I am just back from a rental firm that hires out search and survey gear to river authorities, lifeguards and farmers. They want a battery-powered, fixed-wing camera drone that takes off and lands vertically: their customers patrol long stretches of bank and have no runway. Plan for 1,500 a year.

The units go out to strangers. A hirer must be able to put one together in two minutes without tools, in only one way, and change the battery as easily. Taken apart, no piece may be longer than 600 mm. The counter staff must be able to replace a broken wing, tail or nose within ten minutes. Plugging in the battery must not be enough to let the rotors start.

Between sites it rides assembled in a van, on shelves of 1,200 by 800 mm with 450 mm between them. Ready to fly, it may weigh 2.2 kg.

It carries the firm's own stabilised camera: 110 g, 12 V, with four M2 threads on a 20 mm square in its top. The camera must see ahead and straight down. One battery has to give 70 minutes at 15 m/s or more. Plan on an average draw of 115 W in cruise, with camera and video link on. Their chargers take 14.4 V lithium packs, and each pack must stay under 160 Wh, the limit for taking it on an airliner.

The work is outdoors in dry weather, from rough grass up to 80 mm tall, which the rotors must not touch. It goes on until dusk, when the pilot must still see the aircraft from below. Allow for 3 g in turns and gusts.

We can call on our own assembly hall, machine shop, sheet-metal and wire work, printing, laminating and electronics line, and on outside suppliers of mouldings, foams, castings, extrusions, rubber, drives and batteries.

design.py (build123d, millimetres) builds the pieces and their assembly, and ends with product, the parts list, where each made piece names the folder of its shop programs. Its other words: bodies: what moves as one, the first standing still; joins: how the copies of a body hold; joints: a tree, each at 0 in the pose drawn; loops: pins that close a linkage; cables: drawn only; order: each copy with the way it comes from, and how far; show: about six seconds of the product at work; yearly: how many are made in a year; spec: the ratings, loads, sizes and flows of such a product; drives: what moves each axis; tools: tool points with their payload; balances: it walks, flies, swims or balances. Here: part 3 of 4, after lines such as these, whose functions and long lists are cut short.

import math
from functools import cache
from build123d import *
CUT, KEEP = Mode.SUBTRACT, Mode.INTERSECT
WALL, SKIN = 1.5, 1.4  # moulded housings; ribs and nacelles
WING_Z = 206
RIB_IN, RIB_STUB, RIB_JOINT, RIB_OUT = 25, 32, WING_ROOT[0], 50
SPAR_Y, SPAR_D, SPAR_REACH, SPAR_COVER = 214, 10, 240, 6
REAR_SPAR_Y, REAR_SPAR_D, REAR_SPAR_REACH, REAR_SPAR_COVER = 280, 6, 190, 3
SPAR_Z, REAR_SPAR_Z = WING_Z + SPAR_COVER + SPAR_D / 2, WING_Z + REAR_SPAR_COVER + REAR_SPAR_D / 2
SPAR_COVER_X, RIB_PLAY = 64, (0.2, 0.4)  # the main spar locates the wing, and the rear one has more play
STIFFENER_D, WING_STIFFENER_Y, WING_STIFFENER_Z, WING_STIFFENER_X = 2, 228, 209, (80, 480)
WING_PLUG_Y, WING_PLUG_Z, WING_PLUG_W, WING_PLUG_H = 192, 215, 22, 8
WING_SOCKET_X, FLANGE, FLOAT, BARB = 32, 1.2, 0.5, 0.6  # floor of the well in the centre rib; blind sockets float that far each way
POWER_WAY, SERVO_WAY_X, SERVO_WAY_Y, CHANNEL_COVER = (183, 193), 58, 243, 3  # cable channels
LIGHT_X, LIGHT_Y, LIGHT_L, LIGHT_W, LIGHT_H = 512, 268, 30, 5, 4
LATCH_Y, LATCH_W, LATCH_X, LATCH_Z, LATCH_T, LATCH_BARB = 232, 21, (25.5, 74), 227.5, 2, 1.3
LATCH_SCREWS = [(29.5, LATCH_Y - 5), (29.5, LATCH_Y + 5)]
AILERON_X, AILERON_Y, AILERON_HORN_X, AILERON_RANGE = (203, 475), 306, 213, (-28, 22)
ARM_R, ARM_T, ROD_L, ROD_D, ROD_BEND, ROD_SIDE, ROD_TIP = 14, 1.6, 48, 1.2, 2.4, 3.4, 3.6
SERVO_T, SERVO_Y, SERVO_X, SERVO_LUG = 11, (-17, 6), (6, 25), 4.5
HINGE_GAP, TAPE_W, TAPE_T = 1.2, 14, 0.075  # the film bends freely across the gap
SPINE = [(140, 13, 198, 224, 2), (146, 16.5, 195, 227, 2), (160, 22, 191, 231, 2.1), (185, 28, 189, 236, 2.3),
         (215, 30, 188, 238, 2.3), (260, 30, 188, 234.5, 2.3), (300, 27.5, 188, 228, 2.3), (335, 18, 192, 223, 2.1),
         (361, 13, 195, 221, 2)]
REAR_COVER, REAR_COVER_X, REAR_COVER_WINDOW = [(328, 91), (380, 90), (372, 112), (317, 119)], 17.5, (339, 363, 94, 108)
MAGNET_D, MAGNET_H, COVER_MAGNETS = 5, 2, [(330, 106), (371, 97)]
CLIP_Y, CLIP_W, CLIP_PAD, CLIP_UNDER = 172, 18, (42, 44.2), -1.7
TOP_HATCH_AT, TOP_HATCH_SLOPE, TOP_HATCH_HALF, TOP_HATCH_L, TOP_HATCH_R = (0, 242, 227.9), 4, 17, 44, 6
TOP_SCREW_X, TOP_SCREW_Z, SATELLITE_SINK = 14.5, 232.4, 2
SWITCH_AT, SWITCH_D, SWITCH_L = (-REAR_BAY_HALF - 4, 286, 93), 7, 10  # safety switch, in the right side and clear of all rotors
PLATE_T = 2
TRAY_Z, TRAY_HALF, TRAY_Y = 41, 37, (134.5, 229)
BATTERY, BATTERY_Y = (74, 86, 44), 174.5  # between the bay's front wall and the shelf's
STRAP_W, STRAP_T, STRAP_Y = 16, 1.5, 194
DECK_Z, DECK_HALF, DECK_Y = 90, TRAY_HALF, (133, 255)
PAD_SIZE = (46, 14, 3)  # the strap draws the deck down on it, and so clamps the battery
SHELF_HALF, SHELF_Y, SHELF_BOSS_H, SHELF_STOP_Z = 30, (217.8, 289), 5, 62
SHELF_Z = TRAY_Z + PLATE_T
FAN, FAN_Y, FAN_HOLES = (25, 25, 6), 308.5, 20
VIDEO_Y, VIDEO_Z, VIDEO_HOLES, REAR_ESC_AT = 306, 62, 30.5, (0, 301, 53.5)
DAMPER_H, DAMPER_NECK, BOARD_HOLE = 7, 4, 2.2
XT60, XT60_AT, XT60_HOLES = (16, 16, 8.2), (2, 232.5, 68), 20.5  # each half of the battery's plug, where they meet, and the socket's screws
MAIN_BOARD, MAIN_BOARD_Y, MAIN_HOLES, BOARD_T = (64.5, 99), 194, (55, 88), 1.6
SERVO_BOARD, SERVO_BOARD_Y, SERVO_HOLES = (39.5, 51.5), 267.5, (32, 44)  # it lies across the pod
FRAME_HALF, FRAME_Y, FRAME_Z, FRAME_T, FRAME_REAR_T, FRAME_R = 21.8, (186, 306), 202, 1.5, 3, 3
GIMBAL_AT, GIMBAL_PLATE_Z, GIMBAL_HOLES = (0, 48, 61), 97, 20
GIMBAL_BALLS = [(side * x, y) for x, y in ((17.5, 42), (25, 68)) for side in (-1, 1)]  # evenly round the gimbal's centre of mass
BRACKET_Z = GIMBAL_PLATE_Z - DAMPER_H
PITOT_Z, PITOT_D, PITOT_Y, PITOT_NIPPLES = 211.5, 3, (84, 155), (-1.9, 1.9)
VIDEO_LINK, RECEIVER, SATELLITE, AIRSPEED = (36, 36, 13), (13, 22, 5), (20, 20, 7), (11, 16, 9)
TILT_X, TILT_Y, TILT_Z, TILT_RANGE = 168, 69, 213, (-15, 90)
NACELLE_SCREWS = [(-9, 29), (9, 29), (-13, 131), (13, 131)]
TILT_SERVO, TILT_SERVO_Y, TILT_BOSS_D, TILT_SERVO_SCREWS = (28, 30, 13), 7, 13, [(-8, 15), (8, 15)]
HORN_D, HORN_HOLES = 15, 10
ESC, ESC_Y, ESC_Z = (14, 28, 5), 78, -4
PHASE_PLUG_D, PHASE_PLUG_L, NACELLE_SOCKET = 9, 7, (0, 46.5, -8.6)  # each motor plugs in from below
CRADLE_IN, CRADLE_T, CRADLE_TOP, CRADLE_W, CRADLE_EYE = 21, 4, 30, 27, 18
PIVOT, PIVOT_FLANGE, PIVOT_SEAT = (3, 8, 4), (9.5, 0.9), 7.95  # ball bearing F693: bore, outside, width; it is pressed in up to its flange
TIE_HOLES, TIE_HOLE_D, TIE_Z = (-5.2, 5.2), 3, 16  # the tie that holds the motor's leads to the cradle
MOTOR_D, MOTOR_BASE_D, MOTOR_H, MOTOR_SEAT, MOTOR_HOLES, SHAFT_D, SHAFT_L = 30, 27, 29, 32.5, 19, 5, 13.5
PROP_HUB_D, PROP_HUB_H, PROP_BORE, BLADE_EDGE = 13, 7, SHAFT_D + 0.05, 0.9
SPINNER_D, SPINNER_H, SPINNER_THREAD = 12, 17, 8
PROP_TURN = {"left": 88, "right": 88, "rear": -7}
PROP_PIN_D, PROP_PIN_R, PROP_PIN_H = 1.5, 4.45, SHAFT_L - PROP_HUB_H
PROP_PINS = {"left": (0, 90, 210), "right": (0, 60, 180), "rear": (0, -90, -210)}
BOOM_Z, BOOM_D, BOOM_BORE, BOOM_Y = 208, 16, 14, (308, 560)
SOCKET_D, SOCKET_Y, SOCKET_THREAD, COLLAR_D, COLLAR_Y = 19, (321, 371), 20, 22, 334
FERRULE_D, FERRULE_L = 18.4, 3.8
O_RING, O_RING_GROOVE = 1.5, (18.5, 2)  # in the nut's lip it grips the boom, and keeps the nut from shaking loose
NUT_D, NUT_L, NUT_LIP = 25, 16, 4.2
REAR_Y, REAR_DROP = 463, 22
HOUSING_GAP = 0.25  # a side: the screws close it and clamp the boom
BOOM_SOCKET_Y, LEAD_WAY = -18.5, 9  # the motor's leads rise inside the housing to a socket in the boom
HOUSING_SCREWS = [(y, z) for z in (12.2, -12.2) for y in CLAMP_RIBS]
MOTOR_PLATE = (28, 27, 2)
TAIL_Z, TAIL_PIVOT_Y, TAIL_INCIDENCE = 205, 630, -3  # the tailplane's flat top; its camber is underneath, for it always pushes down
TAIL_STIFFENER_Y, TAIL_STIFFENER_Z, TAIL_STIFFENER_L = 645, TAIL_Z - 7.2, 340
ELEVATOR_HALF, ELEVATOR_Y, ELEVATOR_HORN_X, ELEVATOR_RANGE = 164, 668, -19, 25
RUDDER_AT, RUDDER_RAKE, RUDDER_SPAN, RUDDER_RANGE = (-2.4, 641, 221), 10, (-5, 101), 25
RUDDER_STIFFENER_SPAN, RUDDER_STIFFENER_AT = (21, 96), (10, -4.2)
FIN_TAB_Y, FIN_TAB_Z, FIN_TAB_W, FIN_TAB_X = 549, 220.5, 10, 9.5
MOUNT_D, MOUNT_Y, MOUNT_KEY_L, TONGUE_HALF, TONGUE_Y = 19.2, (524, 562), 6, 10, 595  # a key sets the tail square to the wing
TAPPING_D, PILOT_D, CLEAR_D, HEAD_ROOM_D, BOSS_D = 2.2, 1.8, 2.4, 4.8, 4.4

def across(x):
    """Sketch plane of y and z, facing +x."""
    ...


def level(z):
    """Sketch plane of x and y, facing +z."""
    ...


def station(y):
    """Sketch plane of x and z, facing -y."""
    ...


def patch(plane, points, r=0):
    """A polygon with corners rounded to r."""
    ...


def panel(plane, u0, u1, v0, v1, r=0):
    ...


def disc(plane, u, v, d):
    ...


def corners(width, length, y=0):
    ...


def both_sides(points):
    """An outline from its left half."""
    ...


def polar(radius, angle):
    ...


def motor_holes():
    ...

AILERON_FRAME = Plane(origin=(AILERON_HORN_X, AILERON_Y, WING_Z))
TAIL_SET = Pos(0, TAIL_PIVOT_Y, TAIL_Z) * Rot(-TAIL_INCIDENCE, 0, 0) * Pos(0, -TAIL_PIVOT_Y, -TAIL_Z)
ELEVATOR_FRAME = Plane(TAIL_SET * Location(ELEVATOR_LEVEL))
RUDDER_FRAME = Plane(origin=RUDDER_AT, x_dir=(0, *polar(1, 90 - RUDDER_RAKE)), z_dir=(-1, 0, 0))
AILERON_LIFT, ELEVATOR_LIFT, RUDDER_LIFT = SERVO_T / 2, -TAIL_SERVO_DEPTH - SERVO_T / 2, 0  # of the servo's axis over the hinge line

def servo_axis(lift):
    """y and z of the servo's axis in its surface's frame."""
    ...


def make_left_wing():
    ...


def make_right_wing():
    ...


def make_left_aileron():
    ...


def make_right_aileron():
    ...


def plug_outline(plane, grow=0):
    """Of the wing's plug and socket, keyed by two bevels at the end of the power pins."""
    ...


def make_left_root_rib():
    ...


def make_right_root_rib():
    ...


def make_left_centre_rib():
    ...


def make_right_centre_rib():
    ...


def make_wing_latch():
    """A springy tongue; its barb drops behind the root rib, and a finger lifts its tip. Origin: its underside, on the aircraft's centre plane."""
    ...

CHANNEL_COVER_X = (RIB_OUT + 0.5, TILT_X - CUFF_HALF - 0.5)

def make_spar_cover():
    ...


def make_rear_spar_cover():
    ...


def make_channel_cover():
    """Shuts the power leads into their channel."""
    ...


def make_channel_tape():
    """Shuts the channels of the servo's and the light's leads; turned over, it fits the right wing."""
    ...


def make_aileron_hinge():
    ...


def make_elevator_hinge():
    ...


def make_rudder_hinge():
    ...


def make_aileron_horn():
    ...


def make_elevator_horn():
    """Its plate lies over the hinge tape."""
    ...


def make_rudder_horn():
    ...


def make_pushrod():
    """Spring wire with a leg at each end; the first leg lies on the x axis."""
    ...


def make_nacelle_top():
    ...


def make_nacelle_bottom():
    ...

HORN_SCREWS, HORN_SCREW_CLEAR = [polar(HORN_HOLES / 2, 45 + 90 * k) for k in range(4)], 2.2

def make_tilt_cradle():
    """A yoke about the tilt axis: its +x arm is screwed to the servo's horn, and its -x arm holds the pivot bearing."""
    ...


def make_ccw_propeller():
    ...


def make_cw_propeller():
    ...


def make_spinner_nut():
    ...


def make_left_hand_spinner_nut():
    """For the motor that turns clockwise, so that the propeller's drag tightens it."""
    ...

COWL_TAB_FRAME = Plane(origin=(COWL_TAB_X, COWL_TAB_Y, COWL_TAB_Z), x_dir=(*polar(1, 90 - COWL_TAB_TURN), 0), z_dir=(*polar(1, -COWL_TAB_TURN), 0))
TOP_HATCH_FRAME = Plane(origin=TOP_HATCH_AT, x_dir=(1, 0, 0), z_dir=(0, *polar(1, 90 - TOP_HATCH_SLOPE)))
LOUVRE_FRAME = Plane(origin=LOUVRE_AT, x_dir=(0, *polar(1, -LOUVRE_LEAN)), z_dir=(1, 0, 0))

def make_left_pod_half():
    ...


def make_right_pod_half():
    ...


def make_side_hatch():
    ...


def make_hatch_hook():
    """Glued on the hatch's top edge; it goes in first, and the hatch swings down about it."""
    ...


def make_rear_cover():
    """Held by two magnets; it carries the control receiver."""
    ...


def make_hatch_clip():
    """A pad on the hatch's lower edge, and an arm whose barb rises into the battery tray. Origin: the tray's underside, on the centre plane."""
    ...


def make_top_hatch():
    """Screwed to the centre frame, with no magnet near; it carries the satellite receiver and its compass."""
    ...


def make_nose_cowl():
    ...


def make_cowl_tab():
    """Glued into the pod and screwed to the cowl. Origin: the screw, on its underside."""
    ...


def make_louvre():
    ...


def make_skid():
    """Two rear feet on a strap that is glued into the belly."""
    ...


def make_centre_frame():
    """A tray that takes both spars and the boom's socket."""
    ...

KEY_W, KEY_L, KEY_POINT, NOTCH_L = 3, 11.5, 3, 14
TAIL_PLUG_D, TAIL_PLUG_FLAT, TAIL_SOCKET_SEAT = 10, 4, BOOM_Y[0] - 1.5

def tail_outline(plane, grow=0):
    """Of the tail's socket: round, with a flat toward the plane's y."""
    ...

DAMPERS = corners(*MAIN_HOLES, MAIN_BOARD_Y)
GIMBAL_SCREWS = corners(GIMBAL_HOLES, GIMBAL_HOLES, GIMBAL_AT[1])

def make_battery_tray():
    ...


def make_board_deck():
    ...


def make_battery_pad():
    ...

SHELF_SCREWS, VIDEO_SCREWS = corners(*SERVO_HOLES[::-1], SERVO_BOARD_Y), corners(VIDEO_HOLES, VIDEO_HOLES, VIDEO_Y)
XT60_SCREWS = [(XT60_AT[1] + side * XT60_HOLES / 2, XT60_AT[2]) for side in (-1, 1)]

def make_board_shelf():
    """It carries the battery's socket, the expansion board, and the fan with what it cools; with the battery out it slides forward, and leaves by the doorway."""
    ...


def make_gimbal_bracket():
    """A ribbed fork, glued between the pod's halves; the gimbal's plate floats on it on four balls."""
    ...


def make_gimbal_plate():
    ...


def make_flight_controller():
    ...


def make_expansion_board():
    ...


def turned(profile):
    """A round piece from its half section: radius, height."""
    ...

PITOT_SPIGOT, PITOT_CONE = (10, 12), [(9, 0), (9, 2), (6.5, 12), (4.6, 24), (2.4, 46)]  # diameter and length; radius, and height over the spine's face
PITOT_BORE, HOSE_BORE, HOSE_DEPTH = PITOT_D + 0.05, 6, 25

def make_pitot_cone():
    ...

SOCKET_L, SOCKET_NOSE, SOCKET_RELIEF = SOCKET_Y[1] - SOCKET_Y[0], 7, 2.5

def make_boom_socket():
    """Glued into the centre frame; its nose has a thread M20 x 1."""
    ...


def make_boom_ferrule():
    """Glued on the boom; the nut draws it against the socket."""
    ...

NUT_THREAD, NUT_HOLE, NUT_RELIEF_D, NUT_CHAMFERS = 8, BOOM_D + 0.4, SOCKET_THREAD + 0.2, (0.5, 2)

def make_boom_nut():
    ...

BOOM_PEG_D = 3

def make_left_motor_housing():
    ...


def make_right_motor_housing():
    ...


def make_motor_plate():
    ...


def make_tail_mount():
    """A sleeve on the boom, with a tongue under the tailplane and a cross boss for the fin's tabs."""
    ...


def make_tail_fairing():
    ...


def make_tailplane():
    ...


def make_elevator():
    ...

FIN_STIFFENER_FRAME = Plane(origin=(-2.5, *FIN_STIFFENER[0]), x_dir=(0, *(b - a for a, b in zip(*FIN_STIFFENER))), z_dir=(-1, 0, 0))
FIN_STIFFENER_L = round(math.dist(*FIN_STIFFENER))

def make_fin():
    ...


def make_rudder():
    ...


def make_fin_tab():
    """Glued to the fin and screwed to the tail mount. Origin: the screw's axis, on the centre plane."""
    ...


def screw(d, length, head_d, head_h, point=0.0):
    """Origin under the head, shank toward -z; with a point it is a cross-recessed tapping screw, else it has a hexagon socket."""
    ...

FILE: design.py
def cap_screw(d, length):
    with BuildPart() as part:
        add(turned([(0, -length), (0.38 * d, -length), (d / 2, 0.12 * d - length), (d / 2, 0), (0.95 * d, 0), (0.95 * d, 0.9 * d), (0.87 * d, d), (0, d)]))
        with BuildSketch(level(d)):
            RegularPolygon(0.375 * d, 6, major_radius=False)
        extrude(amount=-0.55 * d, mode=CUT)
    return part.part


def tube(d, bore, length):
    return turned([(bore / 2, 0), (d / 2, 0), (d / 2, length), (bore / 2, length)])


def unit(width, length, height, r=1):
    """A cased unit that stands on z = 0."""
    with BuildPart() as case:
        extrude(panel(level(0), -width / 2, width / 2, -length / 2, length / 2, r), height)
    return case.part


def make_motor_stator():
    """Foot with four M3 on a 19 circle, bearing tube and twelve wound teeth."""
    with BuildPart() as stator:
        add(turned([(3.5, 0), (MOTOR_BASE_D / 2, 0), (MOTOR_BASE_D / 2, 5), (6, 5), (6, 24), (2.02, 24), (2.02, 2), (3.5, 2)]))
        with BuildSketch(level(6)):
            with PolarLocations(8.6, 12):
                RectangleRounded(6.4, 2.8, 0.6)
        extrude(amount=18)
        extrude([disc(level(0), x, y, 3) for x, y in motor_holes()], 5, mode=CUT)
    return stator.part


def make_motor_rotor(name):
    """Vented bell with its magnets, shaft and M5 propeller seat, keyed by three pins."""
    r, top = MOTOR_D / 2, MOTOR_SEAT + SHAFT_L
    with BuildPart() as rotor:
        add(turned([(0, 0.6), (3, 0.6), (3, 1.9), (2, 1.9), (2, 24.1), (4, 24.1), (4, 26.5), (12.2, 25), (12.2, 5.5), (r, 5.5), (r, 26), (r - 1.5, 27.8), (6, MOTOR_H),
                    (6, MOTOR_SEAT), (SHAFT_D / 2, MOTOR_SEAT), (SHAFT_D / 2, top - 0.5), (2, top), (0, top)]))
        with BuildSketch(level(24.5)):
            with PolarLocations(9.5, 6):
                RectangleRounded(4.6, 6, 1.5)
        extrude(amount=5, mode=CUT)
        extrude([disc(level(MOTOR_SEAT - 1), *polar(PROP_PIN_R, a), PROP_PIN_D) for a in PROP_PINS[name]], PROP_PIN_H + 1)
    return rotor.part


TILT_BOSS_X, HORN_FACE, HORN_T, PIVOT_FACE = 18.2, CRADLE_IN, 2.1, CRADLE_IN - PIVOT_FLANGE[1]


def make_tilt_servo_case():
    w, l, h = TILT_SERVO
    with BuildPart() as case:
        extrude(panel(across(0), TILT_SERVO_Y - l / 2, TILT_SERVO_Y + l / 2, -h / 2, h / 2, 3), w / 2, both=True)
        extrude(disc(across(0), 0, 0, TILT_BOSS_D - 0.1), TILT_BOSS_X, both=True)
        extrude(disc(across(0), 0, 0, 4.4), -PIVOT_FACE)
        extrude(disc(across(-PIVOT_FACE), 0, 0, 3), 8, mode=CUT)
        extrude(disc(across(TILT_BOSS_X), 0, 0, 6.04), -8, mode=CUT)
        extrude([disc(level(0), x, y, 2) for x, y in TILT_SERVO_SCREWS], h, both=True, mode=CUT)
    return case.part


def make_tilt_servo_output():
    """The 25-tooth spline with its disc horn."""
    with BuildPart() as output:
        extrude(disc(across(TILT_BOSS_X - 7.9), 0, 0, 6), 9)
        extrude(disc(across(HORN_FACE), 0, 0, HORN_D), -HORN_T)
        extrude([disc(across(TILT_BOSS_X), y, z, 2) for y, z in HORN_SCREWS], 4, mode=CUT)
    return output.part


def make_pivot_inner():
    return turned([(PIVOT[0] / 2, 0), (2.3, 0), (2.3, 1), (2.6, 2), (2.3, 3), (2.3, PIVOT[2]), (PIVOT[0] / 2, PIVOT[2])])


def make_pivot_outer():
    r, w, flange, t = PIVOT[1] / 2, PIVOT[2], PIVOT_FLANGE[0] / 2, PIVOT_FLANGE[1]
    return turned([(3.1, 0), (flange, 0), (flange, t), (r, t), (r, w), (3.1, w), (3.1, w - 0.3), (2.35, w - 0.3), (2.35, 3), (2.65, 2), (2.35, 1), (2.35, 0.3), (3.1, 0.3)])


def make_motor_socket():
    """Three poles, keyed by a flat; its leads leave at the side. Origin: the back of its flange, with the body toward +z."""
    with BuildPart() as socket:
        extrude(disc(level(0), 0, 0, PHASE_PLUG_D), PHASE_PLUG_L)
        extrude(disc(level(0), 0, 0, PHASE_PLUG_D + 2), -1)
        extrude(tail_outline(level(-1), -1.2), 5.5, mode=CUT)
    return socket.part


def make_motor_plug():
    """Origin: as its socket's."""
    with BuildPart() as plug:
        extrude(disc(level(-1), 0, 0, PHASE_PLUG_D), -PHASE_PLUG_L)
        extrude(tail_outline(level(-1), -1.21), 5)
        chamfer(plug.faces().sort_by(Axis.Z)[-1].edges(), 0.4)
    return plug.part


SERVO_PLUG = (6.2, 12, 3.5)


def make_fan():
    with BuildPart() as fan:
        add(unit(*FAN, 2))
        with BuildSketch(level(1)):
            Circle(FAN[0] / 2 - 0.8)
            Circle(FAN[0] / 4, mode=CUT)
        extrude(amount=FAN[2], mode=CUT)
        with BuildSketch():
            Circle(FAN[0] / 2 - 0.8)
            Circle(FAN[0] / 4, mode=CUT)
            Rectangle(FAN[0], WALL, mode=CUT)
            Rectangle(WALL, FAN[1], mode=CUT)
        extrude(amount=1, mode=CUT)
        extrude([disc(level(0), x, y, 2.8) for x, y in corners(FAN_HOLES, FAN_HOLES)], FAN[2], mode=CUT)
    return fan.part


def make_video_link():
    """Its fins point down, and its four ears are 2 thick."""
    with BuildPart() as link:
        add(unit(*VIDEO_LINK, 3))
        with BuildSketch():
            with GridLocations(3, 1, 8, 1):
                Rectangle(2, VIDEO_LINK[1])
        extrude(amount=5, mode=CUT)
        with BuildSketch(level(2)):
            with GridLocations(VIDEO_HOLES + 3, VIDEO_HOLES + 3, 2, 2):
                RectangleRounded(8, 8, 2.4)
        extrude(amount=VIDEO_LINK[2], mode=CUT)
        extrude([disc(level(0), x, y, CLEAR_D) for x, y in corners(VIDEO_HOLES, VIDEO_HOLES)], 2, mode=CUT)
    return link.part


def make_safety_switch():
    """Origin: the back of its bezel."""
    with BuildPart() as switch:
        add(turned([(0, -SWITCH_L), (SWITCH_D / 2, -SWITCH_L), (SWITCH_D / 2, 0), (4.75, 0), (4.75, 1.2), (2.5, 1.8), (2.5, 4), (0, 4)]))
        extrude([panel(level(-SWITCH_L), x - 0.6, x + 0.6, -0.3, 0.3) for x in (-2, 2)], -3)
    return switch.part


def make_pitot_tube():
    """Pitot-static probe: the mouth leads to one nipple, and four holes in its side to the other. Origin: the mouth."""
    length, seat = PITOT_Y[1] - PITOT_Y[0], SPINE[0][0] + PITOT_SPIGOT[1] - PITOT_Y[0]
    r, pilot = PITOT_D / 2, HOSE_BORE / 2 - 0.03
    with BuildPart() as probe:
        add(turned([(0, 4), (0.6, 4), (0.6, 0), (r - 0.6, 0), (r, 1.2), (r, seat - 4), (pilot - 0.4, seat - 4), (pilot, seat - 3.6), (pilot, seat), (3.8, seat), (3.8, length), (0, length)]))
        extrude([disc(level(length), 0, y, 1.8) for y in PITOT_NIPPLES], 4)
        with PolarLocations(r, 4, 45):
            with Locations((0, 0, 8)):
                Cylinder(0.3, 1, rotation=(0, 90, 0), mode=CUT)
    return probe.part


def make_lead_tie():
    """As it lies round the leads and through the cradle's arm. Origin: on the arm's inner face."""
    half, out = TIE_HOLES[1] - 0.5, -CRADLE_T - 3.3
    with BuildPart() as tie:
        extrude(panel(level(0), out - 1, 1.15, -half - 1, half + 1, 1), 1.25, both=True)
        extrude(panel(level(0), out, 0.15, -half, half), 2, both=True, mode=CUT)
    return tie.part


def make_servo_case():
    with BuildPart() as case:
        extrude(panel(across(SERVO_X[0]), *SERVO_Y, -SERVO_T / 2, SERVO_T / 2, 0.8), SERVO_X[1] - SERVO_X[0])
        extrude(disc(across(3), 0, 0, SERVO_T - 0.4), 4)
        extrude(panel(across(SERVO_X[0] + 3), SERVO_Y[0] - SERVO_LUG, SERVO_Y[1] + SERVO_LUG, -SERVO_T / 2, SERVO_T / 2, 0.8), 1.5)
        extrude(disc(across(3), 0, 0, 4.84), 7, mode=CUT)
    return case.part


def make_servo_output():
    """Spline and arm."""
    with BuildPart() as output:
        extrude(disc(across(0), 0, 0, 4.8), 9.9)
        extrude(disc(across(-ARM_T / 2), 0, 0, 7), 3.7)
        extrude(patch(across(0), [(-3, 0), (-2, -ARM_R - 2.2), (2, -ARM_R - 2.2), (3, 0)], 1.5), ARM_T / 2, both=True)
        extrude(disc(across(0), 0, -ARM_R, ROD_D + 0.1), 2, both=True, mode=CUT)
    return output.part


def make_battery():
    """Eight 21700 cells in two layers, lying across, in a shrink sleeve."""
    w, l, h = BATTERY
    with BuildPart() as pack:
        extrude(panel(across(0), -l / 2, l / 2, 0, h, 10.5), w / 2, both=True)
    return pack.part


def make_battery_strap():
    """It stays threaded round tray and deck, and is opened and drawn tight at the doorway."""
    half, high = TRAY_HALF, DECK_Z + PLATE_T
    with BuildPart() as strap:
        extrude(panel(station(0), -half - STRAP_T, half + STRAP_T, TRAY_Z - STRAP_T, high + STRAP_T, STRAP_T), STRAP_W / 2, both=True)
        extrude(panel(station(0), -half, half, TRAY_Z, high), STRAP_W, both=True, mode=CUT)
    return strap.part


def barbed_foot(sheet):
    """Half section of a rubber foot that is pulled through a hole in a sheet, from its tip up to z = 0."""
    neck = DAMPER_NECK / 2
    return [(0, -sheet - 1.2), (neck, -sheet - 1.2), (neck + BARB, -sheet - 0.4), (neck + BARB, -sheet), (neck, -sheet), (neck, 0)]


def make_damper():
    r = 3.3
    return turned([*barbed_foot(PLATE_T), (r, 0), (r, 2), (r - 0.7, DAMPER_H / 2), (r, DAMPER_H - 2), (r, DAMPER_H), (1, DAMPER_H), (1, DAMPER_H - 3), (0, DAMPER_H - 3)])


def make_gimbal_damper():
    with BuildPart() as ball:
        with BuildSketch(Plane.XZ):
            with BuildLine():
                Polyline((3, 0), *barbed_foot(WALL)[::-1], *((r, DAMPER_H - z) for r, z in barbed_foot(PLATE_T)), (3, DAMPER_H))
                ThreePointArc((3, DAMPER_H), (4, DAMPER_H / 2), (3, 0))
            make_face()
        revolve(axis=Axis.Z)
    return ball.part


def xt60_outline(play=0):
    """Keyed by two bevels. The plug and the socket have their origin where they meet, and the plug lies toward +x."""
    w, h = XT60[1] / 2 + play, XT60[2] / 2 + play
    return patch(across(0), [(w, -h), (w, h), (2.6 - w, h), (-w, h - 2.6), (-w, 2.6 - h), (2.6 - w, -h)])


def make_battery_plug():
    with BuildPart() as plug:
        extrude(xt60_outline(), XT60[0])
        extrude(xt60_outline(-0.7), -7)
    return plug.part


def make_battery_socket():
    with BuildPart() as socket:
        extrude(xt60_outline(), -XT60[0])
        extrude(panel(across(0), -13.5, 13.5, -XT60[2] / 2, XT60[2] / 2, 2), -3)
        extrude([xt60_outline(-0.72), *(disc(across(0), side * XT60_HOLES / 2, 0, 2) for side in (-1, 1))], -7.5, mode=CUT)
    return socket.part


def make_o_ring():
    with BuildPart() as ring:
        Torus((BOOM_D + O_RING) / 2, O_RING / 2)
    return ring.part


def make_magnet():
    r = MAGNET_D / 2
    return turned([(0, 0), (r - 0.2, 0), (r, 0.2), (r, MAGNET_H - 0.2), (r - 0.2, MAGNET_H), (0, MAGNET_H)])


def barbs(x, way, half, height):
    """A pair of latches on the top and bottom of a body that is 2 x half high: they catch at x, and lead in toward way."""
    with BuildPart() as pair:
        extrude(patch(station(0), [(x, half - 0.2), (x, half + height), (x + 0.4 * way, half + height), (x + 3 * way, half - 0.2)]), 2, both=True)
        mirror(about=Plane.XY)
    return pair.part


def make_wing_plug():
    """Two power and six signal pins, deep in a shroud that centres the socket before they meet it. Origin: the root rib's face; its body lies toward +x."""
    with BuildPart() as plug:
        extrude(plug_outline(across(0)), 7.5, both=True)
        extrude(plug_outline(across(0), FLANGE), -FLANGE)
        add(barbs(WALL + 0.05, 1, WING_PLUG_H / 2, BARB + 0.1))
        extrude(plug_outline(across(-1.5), -1), -6, mode=CUT)
        extrude(plug_pins(0), -4)
    return plug.part


def plug_pins(play):
    return [*(disc(across(-1.5), y, 0, 2.5 + play) for y in (-7, -2.5)), *(disc(across(-1.5), y, z, 0.8 + play) for y in (2, 4.5, 7) for z in (-1.25, 1.25))]


def make_wing_socket():
    """It floats in the centre rib, so that only the spars bear the wing. Origin: as the plug's."""
    seat = WING_SOCKET_X - RIB_JOINT
    with BuildPart() as socket:
        loft([plug_outline(across(x), grow) for x, grow in ((seat, -1.05), (-2.5, -1.05), (-1.7, -1.85))], ruled=True)
        extrude(plug_outline(across(seat), FLANGE), FLANGE)
        extrude(plug_outline(across(seat)), -8)
        add(barbs(seat - WALL - 0.05, -1, WING_PLUG_H / 2, BARB + FLOAT))
        extrude(plug_pins(0.1), -4.5, mode=CUT)
    return socket.part


def tail_pins(play):
    return [*(disc(level(6.2), *polar(2.4, a), 2 + play) for a in (30, 150, 270)), *(disc(level(6.2), *polar(r, a), 0.8 + play) for r, a in ((3.2, 210), (3.2, 330), (2.5, 75), (2.5, 105)))]


def make_tail_plug():
    """Three phase and four servo pins in a shroud; its lug lies against the end of the boom's notch. Origin: the boom's end; its body lies toward +z."""
    with BuildPart() as plug:
        extrude(disc(level(0), 0, 0, BOOM_BORE - 0.06), NOTCH_L)
        extrude(panel(level(NOTCH_L), -KEY_W / 2 - 0.1, KEY_W / 2 + 0.1, 0.3 - BOOM_D / 2, 0), -2)
        extrude(tail_outline(level(0), 0.05), 6.2, mode=CUT)
        extrude(tail_pins(0), -4)
    return plug.part


def make_tail_socket():
    """It floats in the frame's rear wall. Origin: as the plug's."""
    seat, wall = TAIL_SOCKET_SEAT - BOOM_Y[0], FRAME_Y[1] - FRAME_REAR_T - BOOM_Y[0]
    with BuildPart() as socket:
        loft([tail_outline(level(z), grow) for z, grow in ((wall - 3.5, 0), (5.2, 0), (6, -0.8))], ruled=True)
        extrude(disc(level(seat), 0, 0, TAIL_PLUG_D + 3), FLANGE)
        add(Rot(0, -90, 0) * barbs(wall - 0.05, -1, TAIL_PLUG_D / 2 - 0.3, BARB + FLOAT + 0.3))
        extrude(tail_pins(0.1), -4.5, mode=CUT)
    return socket.part


def make_boom():
    """Notched in line for the keys of frame and tail mount; drilled for the housing's peg and the motor's socket."""
    (front, back), half = BOOM_Y, KEY_W / 2 + 0.15
    with BuildPart() as boom:
        extrude(disc(station(front), 0, BOOM_Z, BOOM_D), front - back)
        extrude(disc(station(front), 0, BOOM_Z, BOOM_BORE), front - back, mode=CUT)
        extrude([patch(level(BOOM_Z), both_sides([(half + 1.2, front), (half, front + 2), (half, front + NOTCH_L)])),
                 panel(level(BOOM_Z), -KEY_W / 2 - 0.05, KEY_W / 2 + 0.05, back - MOUNT_KEY_L - 0.5, back)], BOOM_D, mode=CUT)
        extrude(disc(across(0), REAR_Y, BOOM_Z, BOOM_PEG_D), BOOM_D, mode=CUT)
        extrude(disc(level(BOOM_Z), 0, REAR_Y + BOOM_SOCKET_Y, PHASE_PLUG_D + 0.1), -BOOM_D, mode=CUT)
    return boom.part


GIMBAL_TOP = GIMBAL_PLATE_Z - GIMBAL_AT[2]


def make_gimbal_base():
    """All four parts of the gimbal have their origin where its axes cross."""
    with BuildPart() as base:
        extrude(panel(level(GIMBAL_TOP), -13, 13, -13, 13, 3), -6)
        extrude(disc(level(GIMBAL_TOP - 6), 0, 0, 4), -7)
        extrude(disc(level(GIMBAL_TOP - 13), 0, 0, 6), -1)
        extrude([disc(level(GIMBAL_TOP), x, y, 2) for x, y in corners(GIMBAL_HOLES, GIMBAL_HOLES)], -5, mode=CUT)
    return base.part


def make_gimbal_pan_arm():
    with BuildPart() as arm:
        extrude(disc(level(GIMBAL_TOP - 6.1), 0, 0, 20), -6.8)
        extrude(patch(across(0), [(0, 28), (0, 24), (21, 24), (26, 18), (26, 0), (30, 0), (30, 20), (23, 28)], 1), 5, both=True)
        extrude(disc(station(22.1), 0, 0, 18), -8)
        extrude(disc(level(20), 0, 0, 4.04), 12, mode=CUT)
        extrude(disc(station(22), 0, 0, 4.04), -9, mode=CUT)
    return arm.part


def make_gimbal_roll_arm():
    with BuildPart() as arm:
        extrude(panel(level(0), -17, 17, -7, 22, 4), 6, both=True)
        extrude(disc(across(0), 0, 0, 16), 18, both=True)
        extrude(panel(level(0), -12.6, 12.6, -20, 19, 2), 10, both=True, mode=CUT)
        extrude(disc(station(21), 0, 0, 4), -9.2)
        extrude(disc(station(30.2), 0, 0, 6), -1)
        extrude(disc(across(0), 0, 0, 4.04), 16, both=True, mode=CUT)
    return arm.part


def make_gimbal_camera():
    with BuildPart() as camera:
        extrude(panel(across(0), -13, 13, -12, 12, 6), 12.5, both=True)
        extrude(disc(across(0), 0, 0, 4), 15.9, both=True)
        extrude(disc(station(-12), 0, 0, 15), 5)
        extrude(disc(station(-17), 0, 0, 11), -1, taper=45, mode=CUT)
    return camera.part

# ---------------------------------------------------------------- where the copies stand

X, Y, Z = Vector(1, 0, 0), Vector(0, 1, 0), Vector(0, 0, 1)
SIDES = {"left": 1, "right": -1}


def facing(origin, way):
    """Puts a piece's z axis along way."""
    return Location(Plane(origin=origin, z_dir=way))


def aft(y, z):
    return Pos(0, y, z) * Rot(-90, 0, 0)


def tilt(side):
    return Pos(side * TILT_X, TILT_Y, TILT_Z)


def cradle(side):
    return tilt(side) * Rot(0, 0, 90 - 90 * side)


def tilt_servo(side):
    return tilt(side) * Rot(0, 90 - 90 * side, 0)


REAR = Pos(0, REAR_Y, BOOM_Z)
MOTORS = {"left": tilt(1) * Pos(0, 0, CRADLE_TOP), "right": tilt(-1) * Pos(0, 0, CRADLE_TOP), "rear": REAR * Pos(0, 0, -REAR_DROP) * Rot(180, 0, 0)}
SURFACES = {  # frame, the side of the horn that the servo lies on, the servo's lift, range
    "left aileron": (AILERON_FRAME, 1, AILERON_LIFT, AILERON_RANGE),
    "right aileron": (Plane(origin=(-AILERON_HORN_X, AILERON_Y, WING_Z)), -1, AILERON_LIFT, AILERON_RANGE),
    "elevator": (ELEVATOR_FRAME, 1, ELEVATOR_LIFT, (-ELEVATOR_RANGE, ELEVATOR_RANGE)),
    "rudder": (RUDDER_FRAME, 1, RUDDER_LIFT, (-RUDDER_RANGE, RUDDER_RANGE)),
}


def propeller(name):
    hub = (MOTORS[name] * Pos(0, 0, MOTOR_SEAT + PROP_HUB_H / 2)).position
    return Pos(hub) * Rot(0, 0, PROP_TURN[name])


def rotor(name):
    """Turned so that its pins meet the propeller's holes; the rear motor hangs upside down."""
    return MOTORS[name] * Rot(0, 0, -PROP_TURN[name] if name == "rear" else PROP_TURN[name])


def linkage(name):
    """Places of the servo's case and output, the rod, and its two keepers."""
    frame, side, lift, _ = SURFACES[name]
    y, z = servo_axis(lift)
    axis, over = Location(frame) * Pos(0, y, z), 90 - 90 * side
    rod = axis * Pos(0, 0, -ARM_R) * Rot(math.degrees(math.atan2(-z, -y)), 0, 0) * Rot(0, over, 0)
    return axis * Rot(0, over, 0), axis * Rot(0, 0, over), rod, [rod * Pos(ARM_T / 2 + 0.25, end, 0) * Rot(0, 90, 0) for end in (0, ROD_L)]


def cowl_tab(side):
    f = COWL_TAB_FRAME
    return Location(Plane(*((side * v.X, v.Y, v.Z) for v in (f.origin, f.x_dir, f.z_dir))))


def louvre(side):
    f = LOUVRE_FRAME
    return Location(Plane(*((side * v.X, v.Y, v.Z) for v in (f.origin, f.x_dir, f.z_dir))))


def latch(side):
    return Pos(0, LATCH_Y, LATCH_Z) * Rot(0, 0, 90 - 90 * side)


def fin_tab(side):
    return Pos(0, FIN_TAB_Y, FIN_TAB_Z) * Rot(0, 0, 90 - 90 * side)


def wing_joint(side):
    return Pos(side * RIB_JOINT, WING_PLUG_Y, WING_PLUG_Z) * Rot(0, 90 - 90 * side, 0)


def flipped(place):
    return place * Rot(180, 0, 0)


BATTERY_Z, MAIN_BOARD_Z, SERVO_BOARD_Z = TRAY_Z + PLATE_T, DECK_Z + PLATE_T + DAMPER_H, SHELF_Z + WALL + SHELF_BOSS_H
RECEIVER_AT = (REAR_COVER_X, sum(REAR_COVER_WINDOW[:2]) / 2, sum(REAR_COVER_WINDOW[2:]) / 2)
TOP_HATCH, AIRSPEED_AT = Location(TOP_HATCH_FRAME), (-AIRSPEED[2] / 2, 176, PITOT_Z + 1)
MOTOR_SOCKETS = [*(tilt(side) * Pos(NACELLE_SOCKET) for side in SIDES.values()), REAR * Pos(0, BOOM_SOCKET_Y, -BOOM_D / 2)]
ELEVATOR_PLUG_AT, RUDDER_PLUG_AT = (0, 588, 188), (-0.9, 577, 226)

if __name__ == "__main__":
    both, all_motors, links = (1, -1), MOTORS.values(), [linkage(name) for name in SURFACES]
    tapping, long_tapping = screw(TAPPING_D, 6.5, 4.2, 1.8, 1.76), screw(TAPPING_D, 9.5, 4.2, 1.8, 1.76)
    m2_4, m2, m3_6, m3_8, m3_10 = cap_screw(2, 4), cap_screw(2, 6), *(screw(3, length, 5.7, 1.65) for length in (6, 8, 10))
    assembly = Compound(children=[
        Location() * make_right_pod_half(),  # Right pod half-1
        Location() * make_left_pod_half(),  # Left pod half-1
        Location() * make_side_hatch(),  # Side hatch-1
        Pos(0, CLIP_Y, TRAY_Z) * make_hatch_clip(),  # Hatch clip-1
        Location() * make_hatch_hook(),  # Hatch hook-1
        Location() * make_top_hatch(),  # Top hatch-1
        Location() * make_rear_cover(),  # Rear cover-1
        *[facing((x, y, z), X) * make_magnet() for x in (REAR_COVER_X, REAR_COVER_X - MAGNET_H) for y, z in COVER_MAGNETS],  # Magnet
        facing(SWITCH_AT, -X) * make_safety_switch(),  # Safety switch-1
        Location() * make_nose_cowl(),  # Nose cowl-1
        *[cowl_tab(s) * make_cowl_tab() for s in both],  # Cowl tab
        *[louvre(s) * make_louvre() for s in both],  # Louvre
        Location() * make_skid(),  # Skid-1
        Pos(0, 0, TRAY_Z) * make_battery_tray(),  # Battery tray-1
        Pos(0, BATTERY_Y, BATTERY_Z) * make_battery(),  # Battery-1
        Pos(0, STRAP_Y, 0) * make_battery_strap(),  # Battery strap-1
        Pos(0, 0, DECK_Z) * make_board_deck(),  # Board deck-1
        Pos(0, STRAP_Y, DECK_Z - PAD_SIZE[2]) * make_battery_pad(),  # Battery pad-1
        *[Pos(x, y, DECK_Z + PLATE_T) * make_damper() for x, y in DAMPERS],  # Damper
        Pos(0, MAIN_BOARD_Y, MAIN_BOARD_Z) * make_flight_controller(),  # Flight controller-1
        Pos(XT60_AT) * make_battery_socket(),  # Battery socket-1
        Pos(XT60_AT) * make_battery_plug(),  # Battery plug-1
        Location() * make_board_shelf(),  # Board shelf-1
        Pos(0, FAN_Y, SHELF_Z + WALL) * make_fan(),  # Fan-1
        Pos(0, SERVO_BOARD_Y, SERVO_BOARD_Z) * Rot(0, 0, -90) * make_expansion_board(),  # Expansion board-1
        Pos(0, VIDEO_Y, VIDEO_Z) * make_video_link(),  # Video link-1
        Pos(RECEIVER_AT) * Rot(0, -90, 0) * unit(*RECEIVER),  # Receiver-1
        TOP_HATCH * Pos(0, 0, SATELLITE_SINK - SATELLITE[2]) * unit(*SATELLITE),  # Satellite receiver-1
        Pos(AIRSPEED_AT) * Rot(0, 90, 0) * unit(*AIRSPEED),  # Airspeed sensor-1
        facing((0, SPINE[0][0], PITOT_Z), -Y) * make_pitot_cone(),  # Pitot cone-1
        aft(PITOT_Y[0], PITOT_Z) * make_pitot_tube(),  # Pitot tube-1
        Pos(0, 0, GIMBAL_PLATE_Z) * make_gimbal_plate(),  # Gimbal plate-1
        Location() * make_gimbal_bracket(),  # Gimbal bracket-1
        *[Pos(x, y, BRACKET_Z) * make_gimbal_damper() for x, y in GIMBAL_BALLS],  # Gimbal damper
        Pos(GIMBAL_AT) * make_gimbal_base(),  # Gimbal base-1
        Pos(GIMBAL_AT) * make_gimbal_pan_arm(),  # Gimbal pan arm-1
        Pos(GIMBAL_AT) * make_gimbal_roll_arm(),  # Gimbal roll arm-1
        Pos(GIMBAL_AT) * make_gimbal_camera(),  # Gimbal camera-1
        Location() * make_centre_frame(),  # Centre frame-1
        Location() * make_left_centre_rib(),  # Left centre rib-1
        Location() * make_right_centre_rib(),  # Right centre rib-1
        *[latch(s) * make_wing_latch() for s in both],  # Wing latch
        *[wing_joint(s) * make_wing_socket() for s in both],  # Wing socket
        facing((-SPAR_REACH, SPAR_Y, SPAR_Z), X) * tube(SPAR_D, SPAR_D - 2, 2 * SPAR_REACH),  # Main spar-1
        facing((-REAR_SPAR_REACH, REAR_SPAR_Y, REAR_SPAR_Z), X) * tube(REAR_SPAR_D, REAR_SPAR_D - 2, 2 * REAR_SPAR_REACH),  # Rear spar-1
        Location() * make_left_wing(),  # Left wing-1
        Location() * make_right_wing(),  # Right wing-1
        Location() * make_left_root_rib(),  # Left root rib-1
        Location() * make_right_root_rib(),  # Right root rib-1
        *[wing_joint(s) * make_wing_plug() for s in both],  # Wing plug
        *[Pos(s * (SPAR_COVER_X + SPAR_REACH) / 2, SPAR_Y, WING_Z) * make_spar_cover() for s in both],  # Spar cover
        *[Pos(s * (SPAR_COVER_X + REAR_SPAR_REACH) / 2, REAR_SPAR_Y, WING_Z) * make_rear_spar_cover() for s in both],  # Rear spar cover
        *[Pos(s * sum(CHANNEL_COVER_X) / 2, sum(POWER_WAY) / 2, WING_Z + 0.4) * make_channel_cover() for s in both],  # Channel cover
        *[Pos(0, 0, WING_Z - TAPE_T * (s > 0)) * Rot(0, 90 - 90 * s, 0) * make_channel_tape() for s in both],  # Channel tape
        *[facing((s * WING_STIFFENER_X[0], WING_STIFFENER_Y, WING_STIFFENER_Z), X * s) * tube(STIFFENER_D, 0, WING_STIFFENER_X[1] - WING_STIFFENER_X[0]) for s in both],  # Wing stiffener
        *[Pos(s * LIGHT_X, LIGHT_Y, WING_Z) * unit(LIGHT_W, LIGHT_L, LIGHT_H) for s in both],  # Tip light
        Location() * make_left_aileron(),  # Left aileron-1
        Location() * make_right_aileron(),  # Right aileron-1
        *[Pos(s * AILERON_HORN_X, AILERON_Y, WING_Z) * make_aileron_horn() for s in both],  # Aileron horn
        *[Pos(s * (AILERON_HORN_X + AILERON_X[1] + 6) / 2, AILERON_Y, WING_Z - TAPE_T) * make_aileron_hinge() for s in both],  # Aileron hinge
        *[link[0] * make_servo_case() for link in links],  # Servo case
        *[link[1] * make_servo_output() for link in links],  # Servo output
        *[link[2] * make_pushrod() for link in links],  # Pushrod
        *[place * tube(3.4, ROD_D - 0.2, 2) for link in links for place in link[3]],  # Rod keeper
        *[tilt(s) * make_nacelle_top() for s in both],  # Nacelle top
        *[tilt(s) * make_nacelle_bottom() for s in both],  # Nacelle bottom
        *[tilt_servo(s) * make_tilt_servo_case() for s in both],  # Tilt servo case
        *[tilt_servo(s) * make_tilt_servo_output() for s in both],  # Tilt servo output
        *[cradle(s) * make_tilt_cradle() for s in both],  # Tilt cradle
        *[cradle(s) * facing((-PIVOT_FACE, 0, 0), -X) * make_pivot_inner() for s in both],  # Pivot inner ring
        *[cradle(s) * facing((-PIVOT_FACE, 0, 0), -X) * make_pivot_outer() for s in both],  # Pivot outer ring
        *[cradle(s) * Pos(-CRADLE_IN, 0, TIE_Z) * make_lead_tie() for s in both],  # Lead tie
        *[place * make_motor_socket() for place in MOTOR_SOCKETS],  # Motor socket
        *[place * make_motor_plug() for place in MOTOR_SOCKETS],  # Motor plug
        *[place * Pos(0, 0, -SERVO_PLUG[2] / 2) * unit(*SERVO_PLUG, 0.5) for place in (Pos(ELEVATOR_PLUG_AT), Pos(RUDDER_PLUG_AT) * Rot(90, 90, 0))],  # Servo plug
        *[place * unit(*ESC) for place in (*(tilt(s) * Pos(0, ESC_Y, ESC_Z) for s in both), Pos(REAR_ESC_AT) * Rot(0, 0, 90))],  # Speed controller
        *[place * make_motor_stator() for place in all_motors],  # Motor stator
        rotor("left") * make_motor_rotor("left"),  # Left-hand motor rotor-1
        rotor("right") * make_motor_rotor("right"),  # Motor rotor-1
        rotor("rear") * make_motor_rotor("rear"),  # Rear motor rotor-1
        *[propeller(name) * make_cw_propeller() for name in ("left", "rear")],  # CW propeller
        propeller("right") * make_ccw_propeller(),  # CCW propeller-1
        MOTORS["left"] * Pos(0, 0, MOTOR_SEAT + PROP_HUB_H) * make_left_hand_spinner_nut(),  # Left-hand spinner nut-1
        *[MOTORS[name] * Pos(0, 0, MOTOR_SEAT + PROP_HUB_H) * make_spinner_nut() for name in ("right", "rear")],  # Spinner nut
        aft(SOCKET_Y[0], BOOM_Z) * make_boom_socket(),  # Boom socket-1
        aft(SOCKET_Y[1], BOOM_Z) * make_boom_ferrule(),  # Boom ferrule-1
        aft(SOCKET_Y[1] + FERRULE_L + NUT_LIP / 2, BOOM_Z) * make_o_ring(),  # Lock ring-1
        aft(SOCKET_Y[1] + FERRULE_L + NUT_LIP - NUT_L, BOOM_Z) * make_boom_nut(),  # Boom nut-1
        Location() * make_boom(),  # Boom-1
        aft(BOOM_Y[0], BOOM_Z) * make_tail_plug(),  # Tail plug-1
        aft(BOOM_Y[0], BOOM_Z) * make_tail_socket(),  # Tail socket-1
        REAR * make_left_motor_housing(),  # Left motor housing-1
        REAR * make_right_motor_housing(),  # Right motor housing-1
        REAR * Pos(0, 0, -REAR_DROP) * make_motor_plate(),  # Motor plate-1
        Location() * make_tail_mount(),  # Tail mount-1
        Location() * make_tail_fairing(),  # Tail fairing-1
        TAIL_SET * make_tailplane(),  # Tailplane-1
        TAIL_SET * facing((-TAIL_STIFFENER_L / 2, TAIL_STIFFENER_Y, TAIL_STIFFENER_Z), X) * tube(STIFFENER_D, 0, TAIL_STIFFENER_L),  # Tail stiffener-1
        TAIL_SET * make_elevator(),  # Elevator-1
        Location(ELEVATOR_FRAME) * make_elevator_horn(),  # Elevator horn-1
        TAIL_SET * Pos(0, ELEVATOR_Y, TAIL_Z) * make_elevator_hinge(),  # Elevator hinge-1
        Location() * make_fin(),  # Fin-1
        facing(FIN_STIFFENER_FRAME.origin, FIN_STIFFENER_FRAME.x_dir) * tube(STIFFENER_D, 0, FIN_STIFFENER_L),  # Fin stiffener-1
        *[fin_tab(s) * make_fin_tab() for s in both],  # Fin tab
        Location() * make_rudder(),  # Rudder-1
        Location(RUDDER_FRAME) * facing((RUDDER_STIFFENER_SPAN[0], *RUDDER_STIFFENER_AT), X) * tube(STIFFENER_D, 0, RUDDER_STIFFENER_SPAN[1] - RUDDER_STIFFENER_SPAN[0]),  # Rudder stiffener-1
        Location(RUDDER_FRAME) * make_rudder_horn(),  # Rudder horn-1
        Location(RUDDER_FRAME) * Pos(sum(RUDDER_SPAN) / 2, 0, 0) * make_rudder_hinge(),  # Rudder hinge-1
        *[flipped(tilt(s) * Pos(x, y, -WALL)) * long_tapping for s in both for x, y in NACELLE_SCREWS],  # Nacelle screw
        *[flipped(tilt(s) * Pos(x, y, -TILT_SERVO[2] / 2 - WALL)) * m2 for s in both for x, y in TILT_SERVO_SCREWS],  # Servo screw, thread lock
        *[cradle(s) * facing((CRADLE_IN + CRADLE_T - 0.1, y, z), X) * m2 for s in both for y, z in HORN_SCREWS],  # Horn screw, thread lock
        *[cradle(s) * facing((-PIVOT_FACE - PIVOT[2], 0, 0), -X) * m3_10 for s in both],  # Pivot screw, thread lock
        *[flipped(MOTORS[name] * Pos(x, y, -CRADLE_T)) * m3_8 for name in SIDES for x, y in motor_holes()],  # Motor screw, thread lock
        *[flipped(MOTORS["rear"] * Pos(x, y, -MOTOR_PLATE[2])) * m3_6 for x, y in motor_holes()],  # Rear motor screw, thread lock
        *[REAR * facing((-HOUSING_GAP - WALL, y, z), -X) * long_tapping for y, z in HOUSING_SCREWS],  # Housing screw
        *[Pos(s * x, y, LATCH_Z + LATCH_T) * tapping for s in both for x, y in LATCH_SCREWS],  # Latch screw
        *[cowl_tab(s) * Pos(0, 0, WALL) * tapping for s in both],  # Cowl screw
        *[fin_tab(s) * facing((FIN_TAB_X + 3.5, 0, 0), X) * long_tapping for s in both],  # Fin screw
        *[Pos(s * TOP_SCREW_X, TOP_HATCH_AT[1], TOP_SCREW_Z) * long_tapping for s in both],  # Hatch screw
        *[Pos(x, y, z) * tapping for places, z in ((SHELF_SCREWS, SERVO_BOARD_Z + BOARD_T), (VIDEO_SCREWS, VIDEO_Z + 2)) for x, y in places],  # Shelf screw
        *[facing((XT60_AT[0] + 2.05, y, z), X) * m2 for y, z in XT60_SCREWS],  # Socket screw, nylon patch
        *[Pos(x, y, MAIN_BOARD_Z + BOARD_T) * m2_4 for x, y in DAMPERS],  # Board screw, nylon patch
        *[Pos(x, y, GIMBAL_PLATE_Z + PLATE_T) * m2 for x, y in GIMBAL_SCREWS],  # Gimbal screw, nylon patch
    ])


# ---------------------------------------------------------------- the product

GREY, DARK, BLACK = "#c4c2c7 plastic", "#48464b plastic", "#262529 plastic"
BLACK_STEEL = {"finish": "black stainless steel"}
NYLON, CARBON = "PA6-GF30", {"material": "carbon fibre", "finish": "black plastic"}
MADE = {
    ("foam", GREY): ["Left wing", "Right wing", "Left aileron", "Right aileron", "Left pod half", "Right pod half", "Side hatch", "Top hatch", "Rear cover",
                     "Fin", "Rudder", "Tailplane", "Elevator", "Tail fairing", "Spar cover", "Rear spar cover", "Channel cover", "Battery pad"],
    (NYLON, DARK): ["Left root rib", "Right root rib", "Left centre rib", "Right centre rib", "Nacelle top", "Nacelle bottom", "Centre frame", "Tail mount", "Skid",
                    "Gimbal bracket", "Hatch hook"],
    (NYLON, BLACK): ["Tilt cradle", "CW propeller", "CCW propeller", "Left motor housing", "Right motor housing", "Cowl tab"],
    ("PA6", DARK): ["Wing latch", "Hatch clip", "Aileron horn", "Elevator horn", "Rudder horn"],
    ("ASA", BLACK): ["Nose cowl", "Louvre", "Fin tab"],
    ("PC", BLACK): ["Battery tray", "Board deck", "Gimbal plate"],
    ("PC-ABS", BLACK): ["Board shelf"],
    ("PET", GREY): ["Aileron hinge", "Elevator hinge", "Rudder hinge", "Channel tape"],
    ("aluminium 6061-T6", "black anodised aluminium"): ["Pitot cone", "Boom socket", "Boom ferrule", "Boom nut"],
    ("aluminium 6061-T6", "aluminium"): ["Spinner nut", "Left-hand spinner nut"],
    ("aluminium 5052-H32", "black anodised aluminium"): ["Motor plate"],
    ("stainless spring steel 301", "stainless steel"): ["Pushrod"],
    ("FR4", "green"): ["Flight controller", "Expansion board"],
}
PIECES = {name: {"folder": name.lower().replace(" ", "_").replace("-", "_"), "material": material, "finish": finish} for (material, finish), names in MADE.items() for name in names}
for name in MADE["PET", GREY]:
    PIECES[name]["flexible"] = True


def thread(d, pitch, start, end, male=False):
    return {"male": male, "d": d, "pitch": pitch, "from": list(start), "to": list(end)}


PIECES["Spinner nut"]["threads"] = [thread(SHAFT_D, 0.8, (0, 0, 0), (0, 0, SPINNER_THREAD))]
PIECES["Left-hand spinner nut"]["threads"] = [PIECES["Spinner nut"]["threads"][0] | {"left": True}]
PIECES["Boom socket"]["threads"] = [thread(SOCKET_THREAD, 1, (0, 0, SOCKET_L - SOCKET_NOSE), (0, 0, SOCKET_L), True)]
PIECES["Boom nut"]["threads"] = [thread(SOCKET_THREAD, 1, (0, 0, 0), (0, 0, NUT_THREAD))]

MOTOR = "brushless outrunner motor 2418, 1150 rpm/V, 14.4 V 450 W, sensorless, with two ball bearings and three pins in the propeller's seat"
TILT_DRIVE = "all-metal digital servo 6 V, 0.8 N m stall, 300:1 gearbox, magnetic encoder, with disc horn and rear pivot"
SERVO = "metal-geared digital micro servo 6 V, 0.25 N m stall, potentiometer, with arm"
GIMBAL = "three-axis camera gimbal 12 V 4 W, direct-drive motors with magnetic encoders"
BEARING = "flanged ball bearing F693ZZ 3x8x4, stainless"
PIECES |= {
    "Motor stator": {"bought": MOTOR, "material": "aluminium", "finish": "black anodised aluminium", "grams": 40, "threads": [thread(3, 0.5, (x, y, 0), (x, y, 5)) for x, y in motor_holes()]},
    "Motor rotor": {"bought": MOTOR, "material": "steel", "finish": "blackened steel", "grams": 28, "threads": [thread(SHAFT_D, 0.8, (0, 0, MOTOR_SEAT + 5), (0, 0, MOTOR_SEAT + SHAFT_L), True)]},
    "Tilt servo case": {"bought": TILT_DRIVE, "material": "aluminium", "finish": "black anodised aluminium", "grams": 25, "threads": [
        thread(3, 0.5, (-PIVOT_FACE, 0, 0), (8 - PIVOT_FACE, 0, 0)), *(thread(2, 0.4, (x, y, -TILT_SERVO[2] / 2), (x, y, TILT_SERVO[2] / 2)) for x, y in TILT_SERVO_SCREWS)]},
    "Tilt servo output": {"bought": TILT_DRIVE, "material": "steel", "finish": "blackened steel", "grams": 4, "threads": [thread(2, 0.4, (HORN_FACE, y, z), (HORN_FACE - HORN_T, y, z)) for y, z in HORN_SCREWS]},
    "Pivot inner ring": {"bought": BEARING, "material": "stainless steel", "finish": "stainless steel", "grams": 0.3},
    "Pivot outer ring": {"bought": BEARING, "material": "stainless steel", "finish": "stainless steel", "grams": 0.5},
    "Servo case": {"bought": SERVO, "material": "ABS", "finish": BLACK, "grams": 11},
    "Servo output": {"bought": SERVO, "material": "PA6", "finish": BLACK, "grams": 1},
    "Rod keeper": {"bought": "push-on silicone keeper for 1.2 mm wire", "material": "silicone", "finish": BLACK, "grams": 0.02},
    "Speed controller": {"bought": "brushless speed controller 4S 40 A, two-way DShot, in shrink sleeve, with a keyed three-pole socket", "material": "FR4", "finish": BLACK, "grams": 9},
    "Battery": {"bought": "Li-ion battery 4S2P 21700, 14.4 V 10 Ah, high-rate cells, 60 A lasting and 120 A for 10 s, with protection, thermistor and balance lead", "material": "steel", "finish": "#2f5f9e plastic", "grams": 585},
    "Battery strap": {"bought": "hook-and-loop strap 16 x 300", "material": "fabric", "finish": "black fabric", "grams": 4},
    "Battery plug": {"bought": "XT60 plug on the battery's lead", "material": "PA6", "finish": "#e0b020 plastic", "grams": 3.5},
    "Battery socket": {"bought": "XT60 panel socket with two M2 nuts, on a lead of 12 AWG", "material": "PA6", "finish": "#e0b020 plastic", "grams": 4,
                       "threads": [thread(2, 0.4, (0, side * XT60_HOLES / 2, 0), (-3, side * XT60_HOLES / 2, 0)) for side in (-1, 1)]},
    "Damper": {"bought": "rubber anti-vibration standoff 6.6 x 7, with a barbed foot and an M2 insert", "material": "rubber", "finish": "black rubber", "grams": 0.5,
               "threads": [thread(2, 0.4, (0, 0, DAMPER_H), (0, 0, DAMPER_H - 3))]},
    "Gimbal damper": {"bought": "silicone damping ball 8 x 7, for 30 g", "material": "silicone", "finish": "black rubber", "grams": 0.3},
    "Motor socket": {"bought": "keyed three-pole panel socket, 35 A", "material": "PA6", "finish": BLACK, "grams": 1.2},
    "Motor plug": {"bought": "keyed three-pole plug, 35 A, on the motor's leads", "material": "PA6", "finish": BLACK, "grams": 1.2},
    "Servo plug": {"bought": "keyed three-pole plug and socket, 1 A, mated in the servo's lead", "material": "PA6", "finish": BLACK, "grams": 0.3},
    "Fan": {"bought": "fan 25 x 25 x 6, 5 V 0.6 W, 1.3 l/s", "material": "PBT-GF30", "finish": BLACK, "grams": 4.5},
    "Safety switch": {"bought": "sealed push button 7 mm, momentary, 12 V 0.1 A, with lead and keyed plug", "material": "PA6", "finish": BLACK, "grams": 1.5},
    "Lead tie": {"bought": "cable tie 2.5 x 100, UV-proof", "material": "PA6", "finish": BLACK, "grams": 0.1, "flexible": True},
    "Lock ring": {"bought": "ORING 16x1.5"},
    "Video link": {"bought": "digital video transmitter 12 V 8 W with heat sink, aerials and a 5 V outlet for a fan", "material": "aluminium", "finish": "black anodised aluminium", "grams": 42},
    "Receiver": {"bought": "long-range control receiver 5 V with aerial", "material": "FR4", "finish": BLACK, "grams": 5},
    "Satellite receiver": {"bought": "GNSS receiver 5 V with patch aerial and I2C compass", "material": "FR4", "finish": "#c9b28a plastic", "grams": 8},
    "Airspeed sensor": {"bought": "differential pressure sensor 5 V, I2C, with two nipples", "material": "FR4", "finish": BLACK, "grams": 4},
    "Magnet": {"bought": "MAGNET 5x2"},
    "Pitot tube": {"bought": "pitot-static tube 3 x 75, with two nipples", "material": "stainless steel", "finish": "blackened steel", "grams": 3},
    "Gimbal base": {"bought": GIMBAL, "material": "aluminium", "finish": DARK, "grams": 32,
                    "threads": [thread(2, 0.4, (x, y, GIMBAL_TOP), (x, y, GIMBAL_TOP - 5)) for x, y in corners(GIMBAL_HOLES, GIMBAL_HOLES)]},
    "Gimbal pan arm": {"bought": GIMBAL, "material": "aluminium", "finish": GREY, "grams": 26},
    "Gimbal roll arm": {"bought": GIMBAL, "material": "aluminium", "finish": GREY, "grams": 18},
    "Gimbal camera": {"bought": GIMBAL, "material": "aluminium", "finish": GREY, "grams": 34},
    "Wing plug": {"bought": "blind-mate plug, shrouded and keyed, snap-in, 2 x 35 A + 6 signal pins", "material": "PA6", "finish": BLACK, "grams": 4},
    "Wing socket": {"bought": "blind-mate socket, floating, snap-in, 2 x 35 A + 6 signal pins", "material": "PA6", "finish": BLACK, "grams": 4},
    "Tail plug": {"bought": "round blind-mate plug, shrouded and keyed, 3 x 35 A + 4 signal pins", "material": "PA6", "finish": BLACK, "grams": 3},
    "Tail socket": {"bought": "round blind-mate socket, floating, snap-in, 3 x 35 A + 4 signal pins", "material": "PA6", "finish": BLACK, "grams": 2},
    "Tip light": {"bought": "navigation LED with its resistor, 4.8 to 6 V 0.5 W, red at left and green at right", "material": "PC", "finish": "clear", "grams": 1},
    "Boom": {"bought": "carbon tube 16 x 14 x 252, notched and drilled, edges lacquered", **CARBON, "grams": 18},
    "Main spar": {"bought": "carbon tube 10 x 8 x 480", **CARBON, "grams": 21},
    "Rear spar": {"bought": "carbon tube 6 x 4 x 380", **CARBON, "grams": 9},
    "Wing stiffener": {"bought": "carbon rod 2 x 400", **CARBON, "grams": 2},
    "Tail stiffener": {"bought": "carbon rod 2 x 340", **CARBON, "grams": 1.7},
    "Fin stiffener": {"bought": "carbon rod 2 x 135", **CARBON, "grams": 0.7},
    "Rudder stiffener": {"bought": "carbon rod 2 x 75", **CARBON, "grams": 0.4},
    **{f"{name} screw": {"bought": "TAPPING 2.2x6.5", **BLACK_STEEL} for name in ("Latch", "Cowl", "Shelf")},
    **{f"{name} screw": {"bought": "TAPPING 2.2x9.5", **BLACK_STEEL} for name in ("Nacelle", "Housing", "Fin", "Hatch")},
    "Servo screw, thread lock": {"bought": "ISO4762 M2x6", **BLACK_STEEL},
    "Horn screw, thread lock": {"bought": "ISO4762 M2x6", **BLACK_STEEL},
    "Gimbal screw, nylon patch": {"bought": "ISO4762 M2x6", **BLACK_STEEL},  # a patch where liquid lock would craze polycarbonate
    "Socket screw, nylon patch": {"bought": "ISO4762 M2x6", **BLACK_STEEL},
    "Board screw, nylon patch": {"bought": "ISO4762 M2x4", **BLACK_STEEL},
    "Pivot screw, thread lock": {"bought": "ISO7380 M3x10", **BLACK_STEEL},
    "Motor screw, thread lock": {"bought": "ISO7380 M3x8", **BLACK_STEEL},
    "Rear motor screw, thread lock": {"bought": "ISO7380 M3x6", **BLACK_STEEL},
}
PIECES["Left-hand motor rotor"] = PIECES["Motor rotor"] | {"threads": [PIECES["Motor rotor"]["threads"][0] | {"left": True}]}
PIECES["Rear motor rotor"] = dict(PIECES["Motor rotor"])  # its pins are set otherwise


def copies(name, count, set_number=1):
    """The names of one set of copies, where each set has count of them."""
    return [f"{name}-{(set_number - 1) * count + k + 1}" for k in range(count)]


def spot(place, *point):
    return list((place * Pos(*point)).position)


def put(names, way=None, travel=30, **more):
    return {"put": names if isinstance(names, list) else [names], **({"from": list(way), "travel": travel} if way else {}), **more}


def group(name, *steps):
    return {"group": name, "steps": list(steps)}


def glued(first, *others):
    return [[first, other, "glue"] for other in others]


BODIES, JOINTS, DRIVES, LOOPS, JOINS = {"airframe": []}, [], [], [], []
ROTORS = {"left": ["Left-hand motor rotor-1", "CW propeller-1", "Left-hand spinner nut-1"],
          "right": ["Motor rotor-1", "CCW propeller-1", "Spinner nut-1"],
          "rear": ["Rear motor rotor-1", "CW propeller-2", "Spinner nut-2"]}
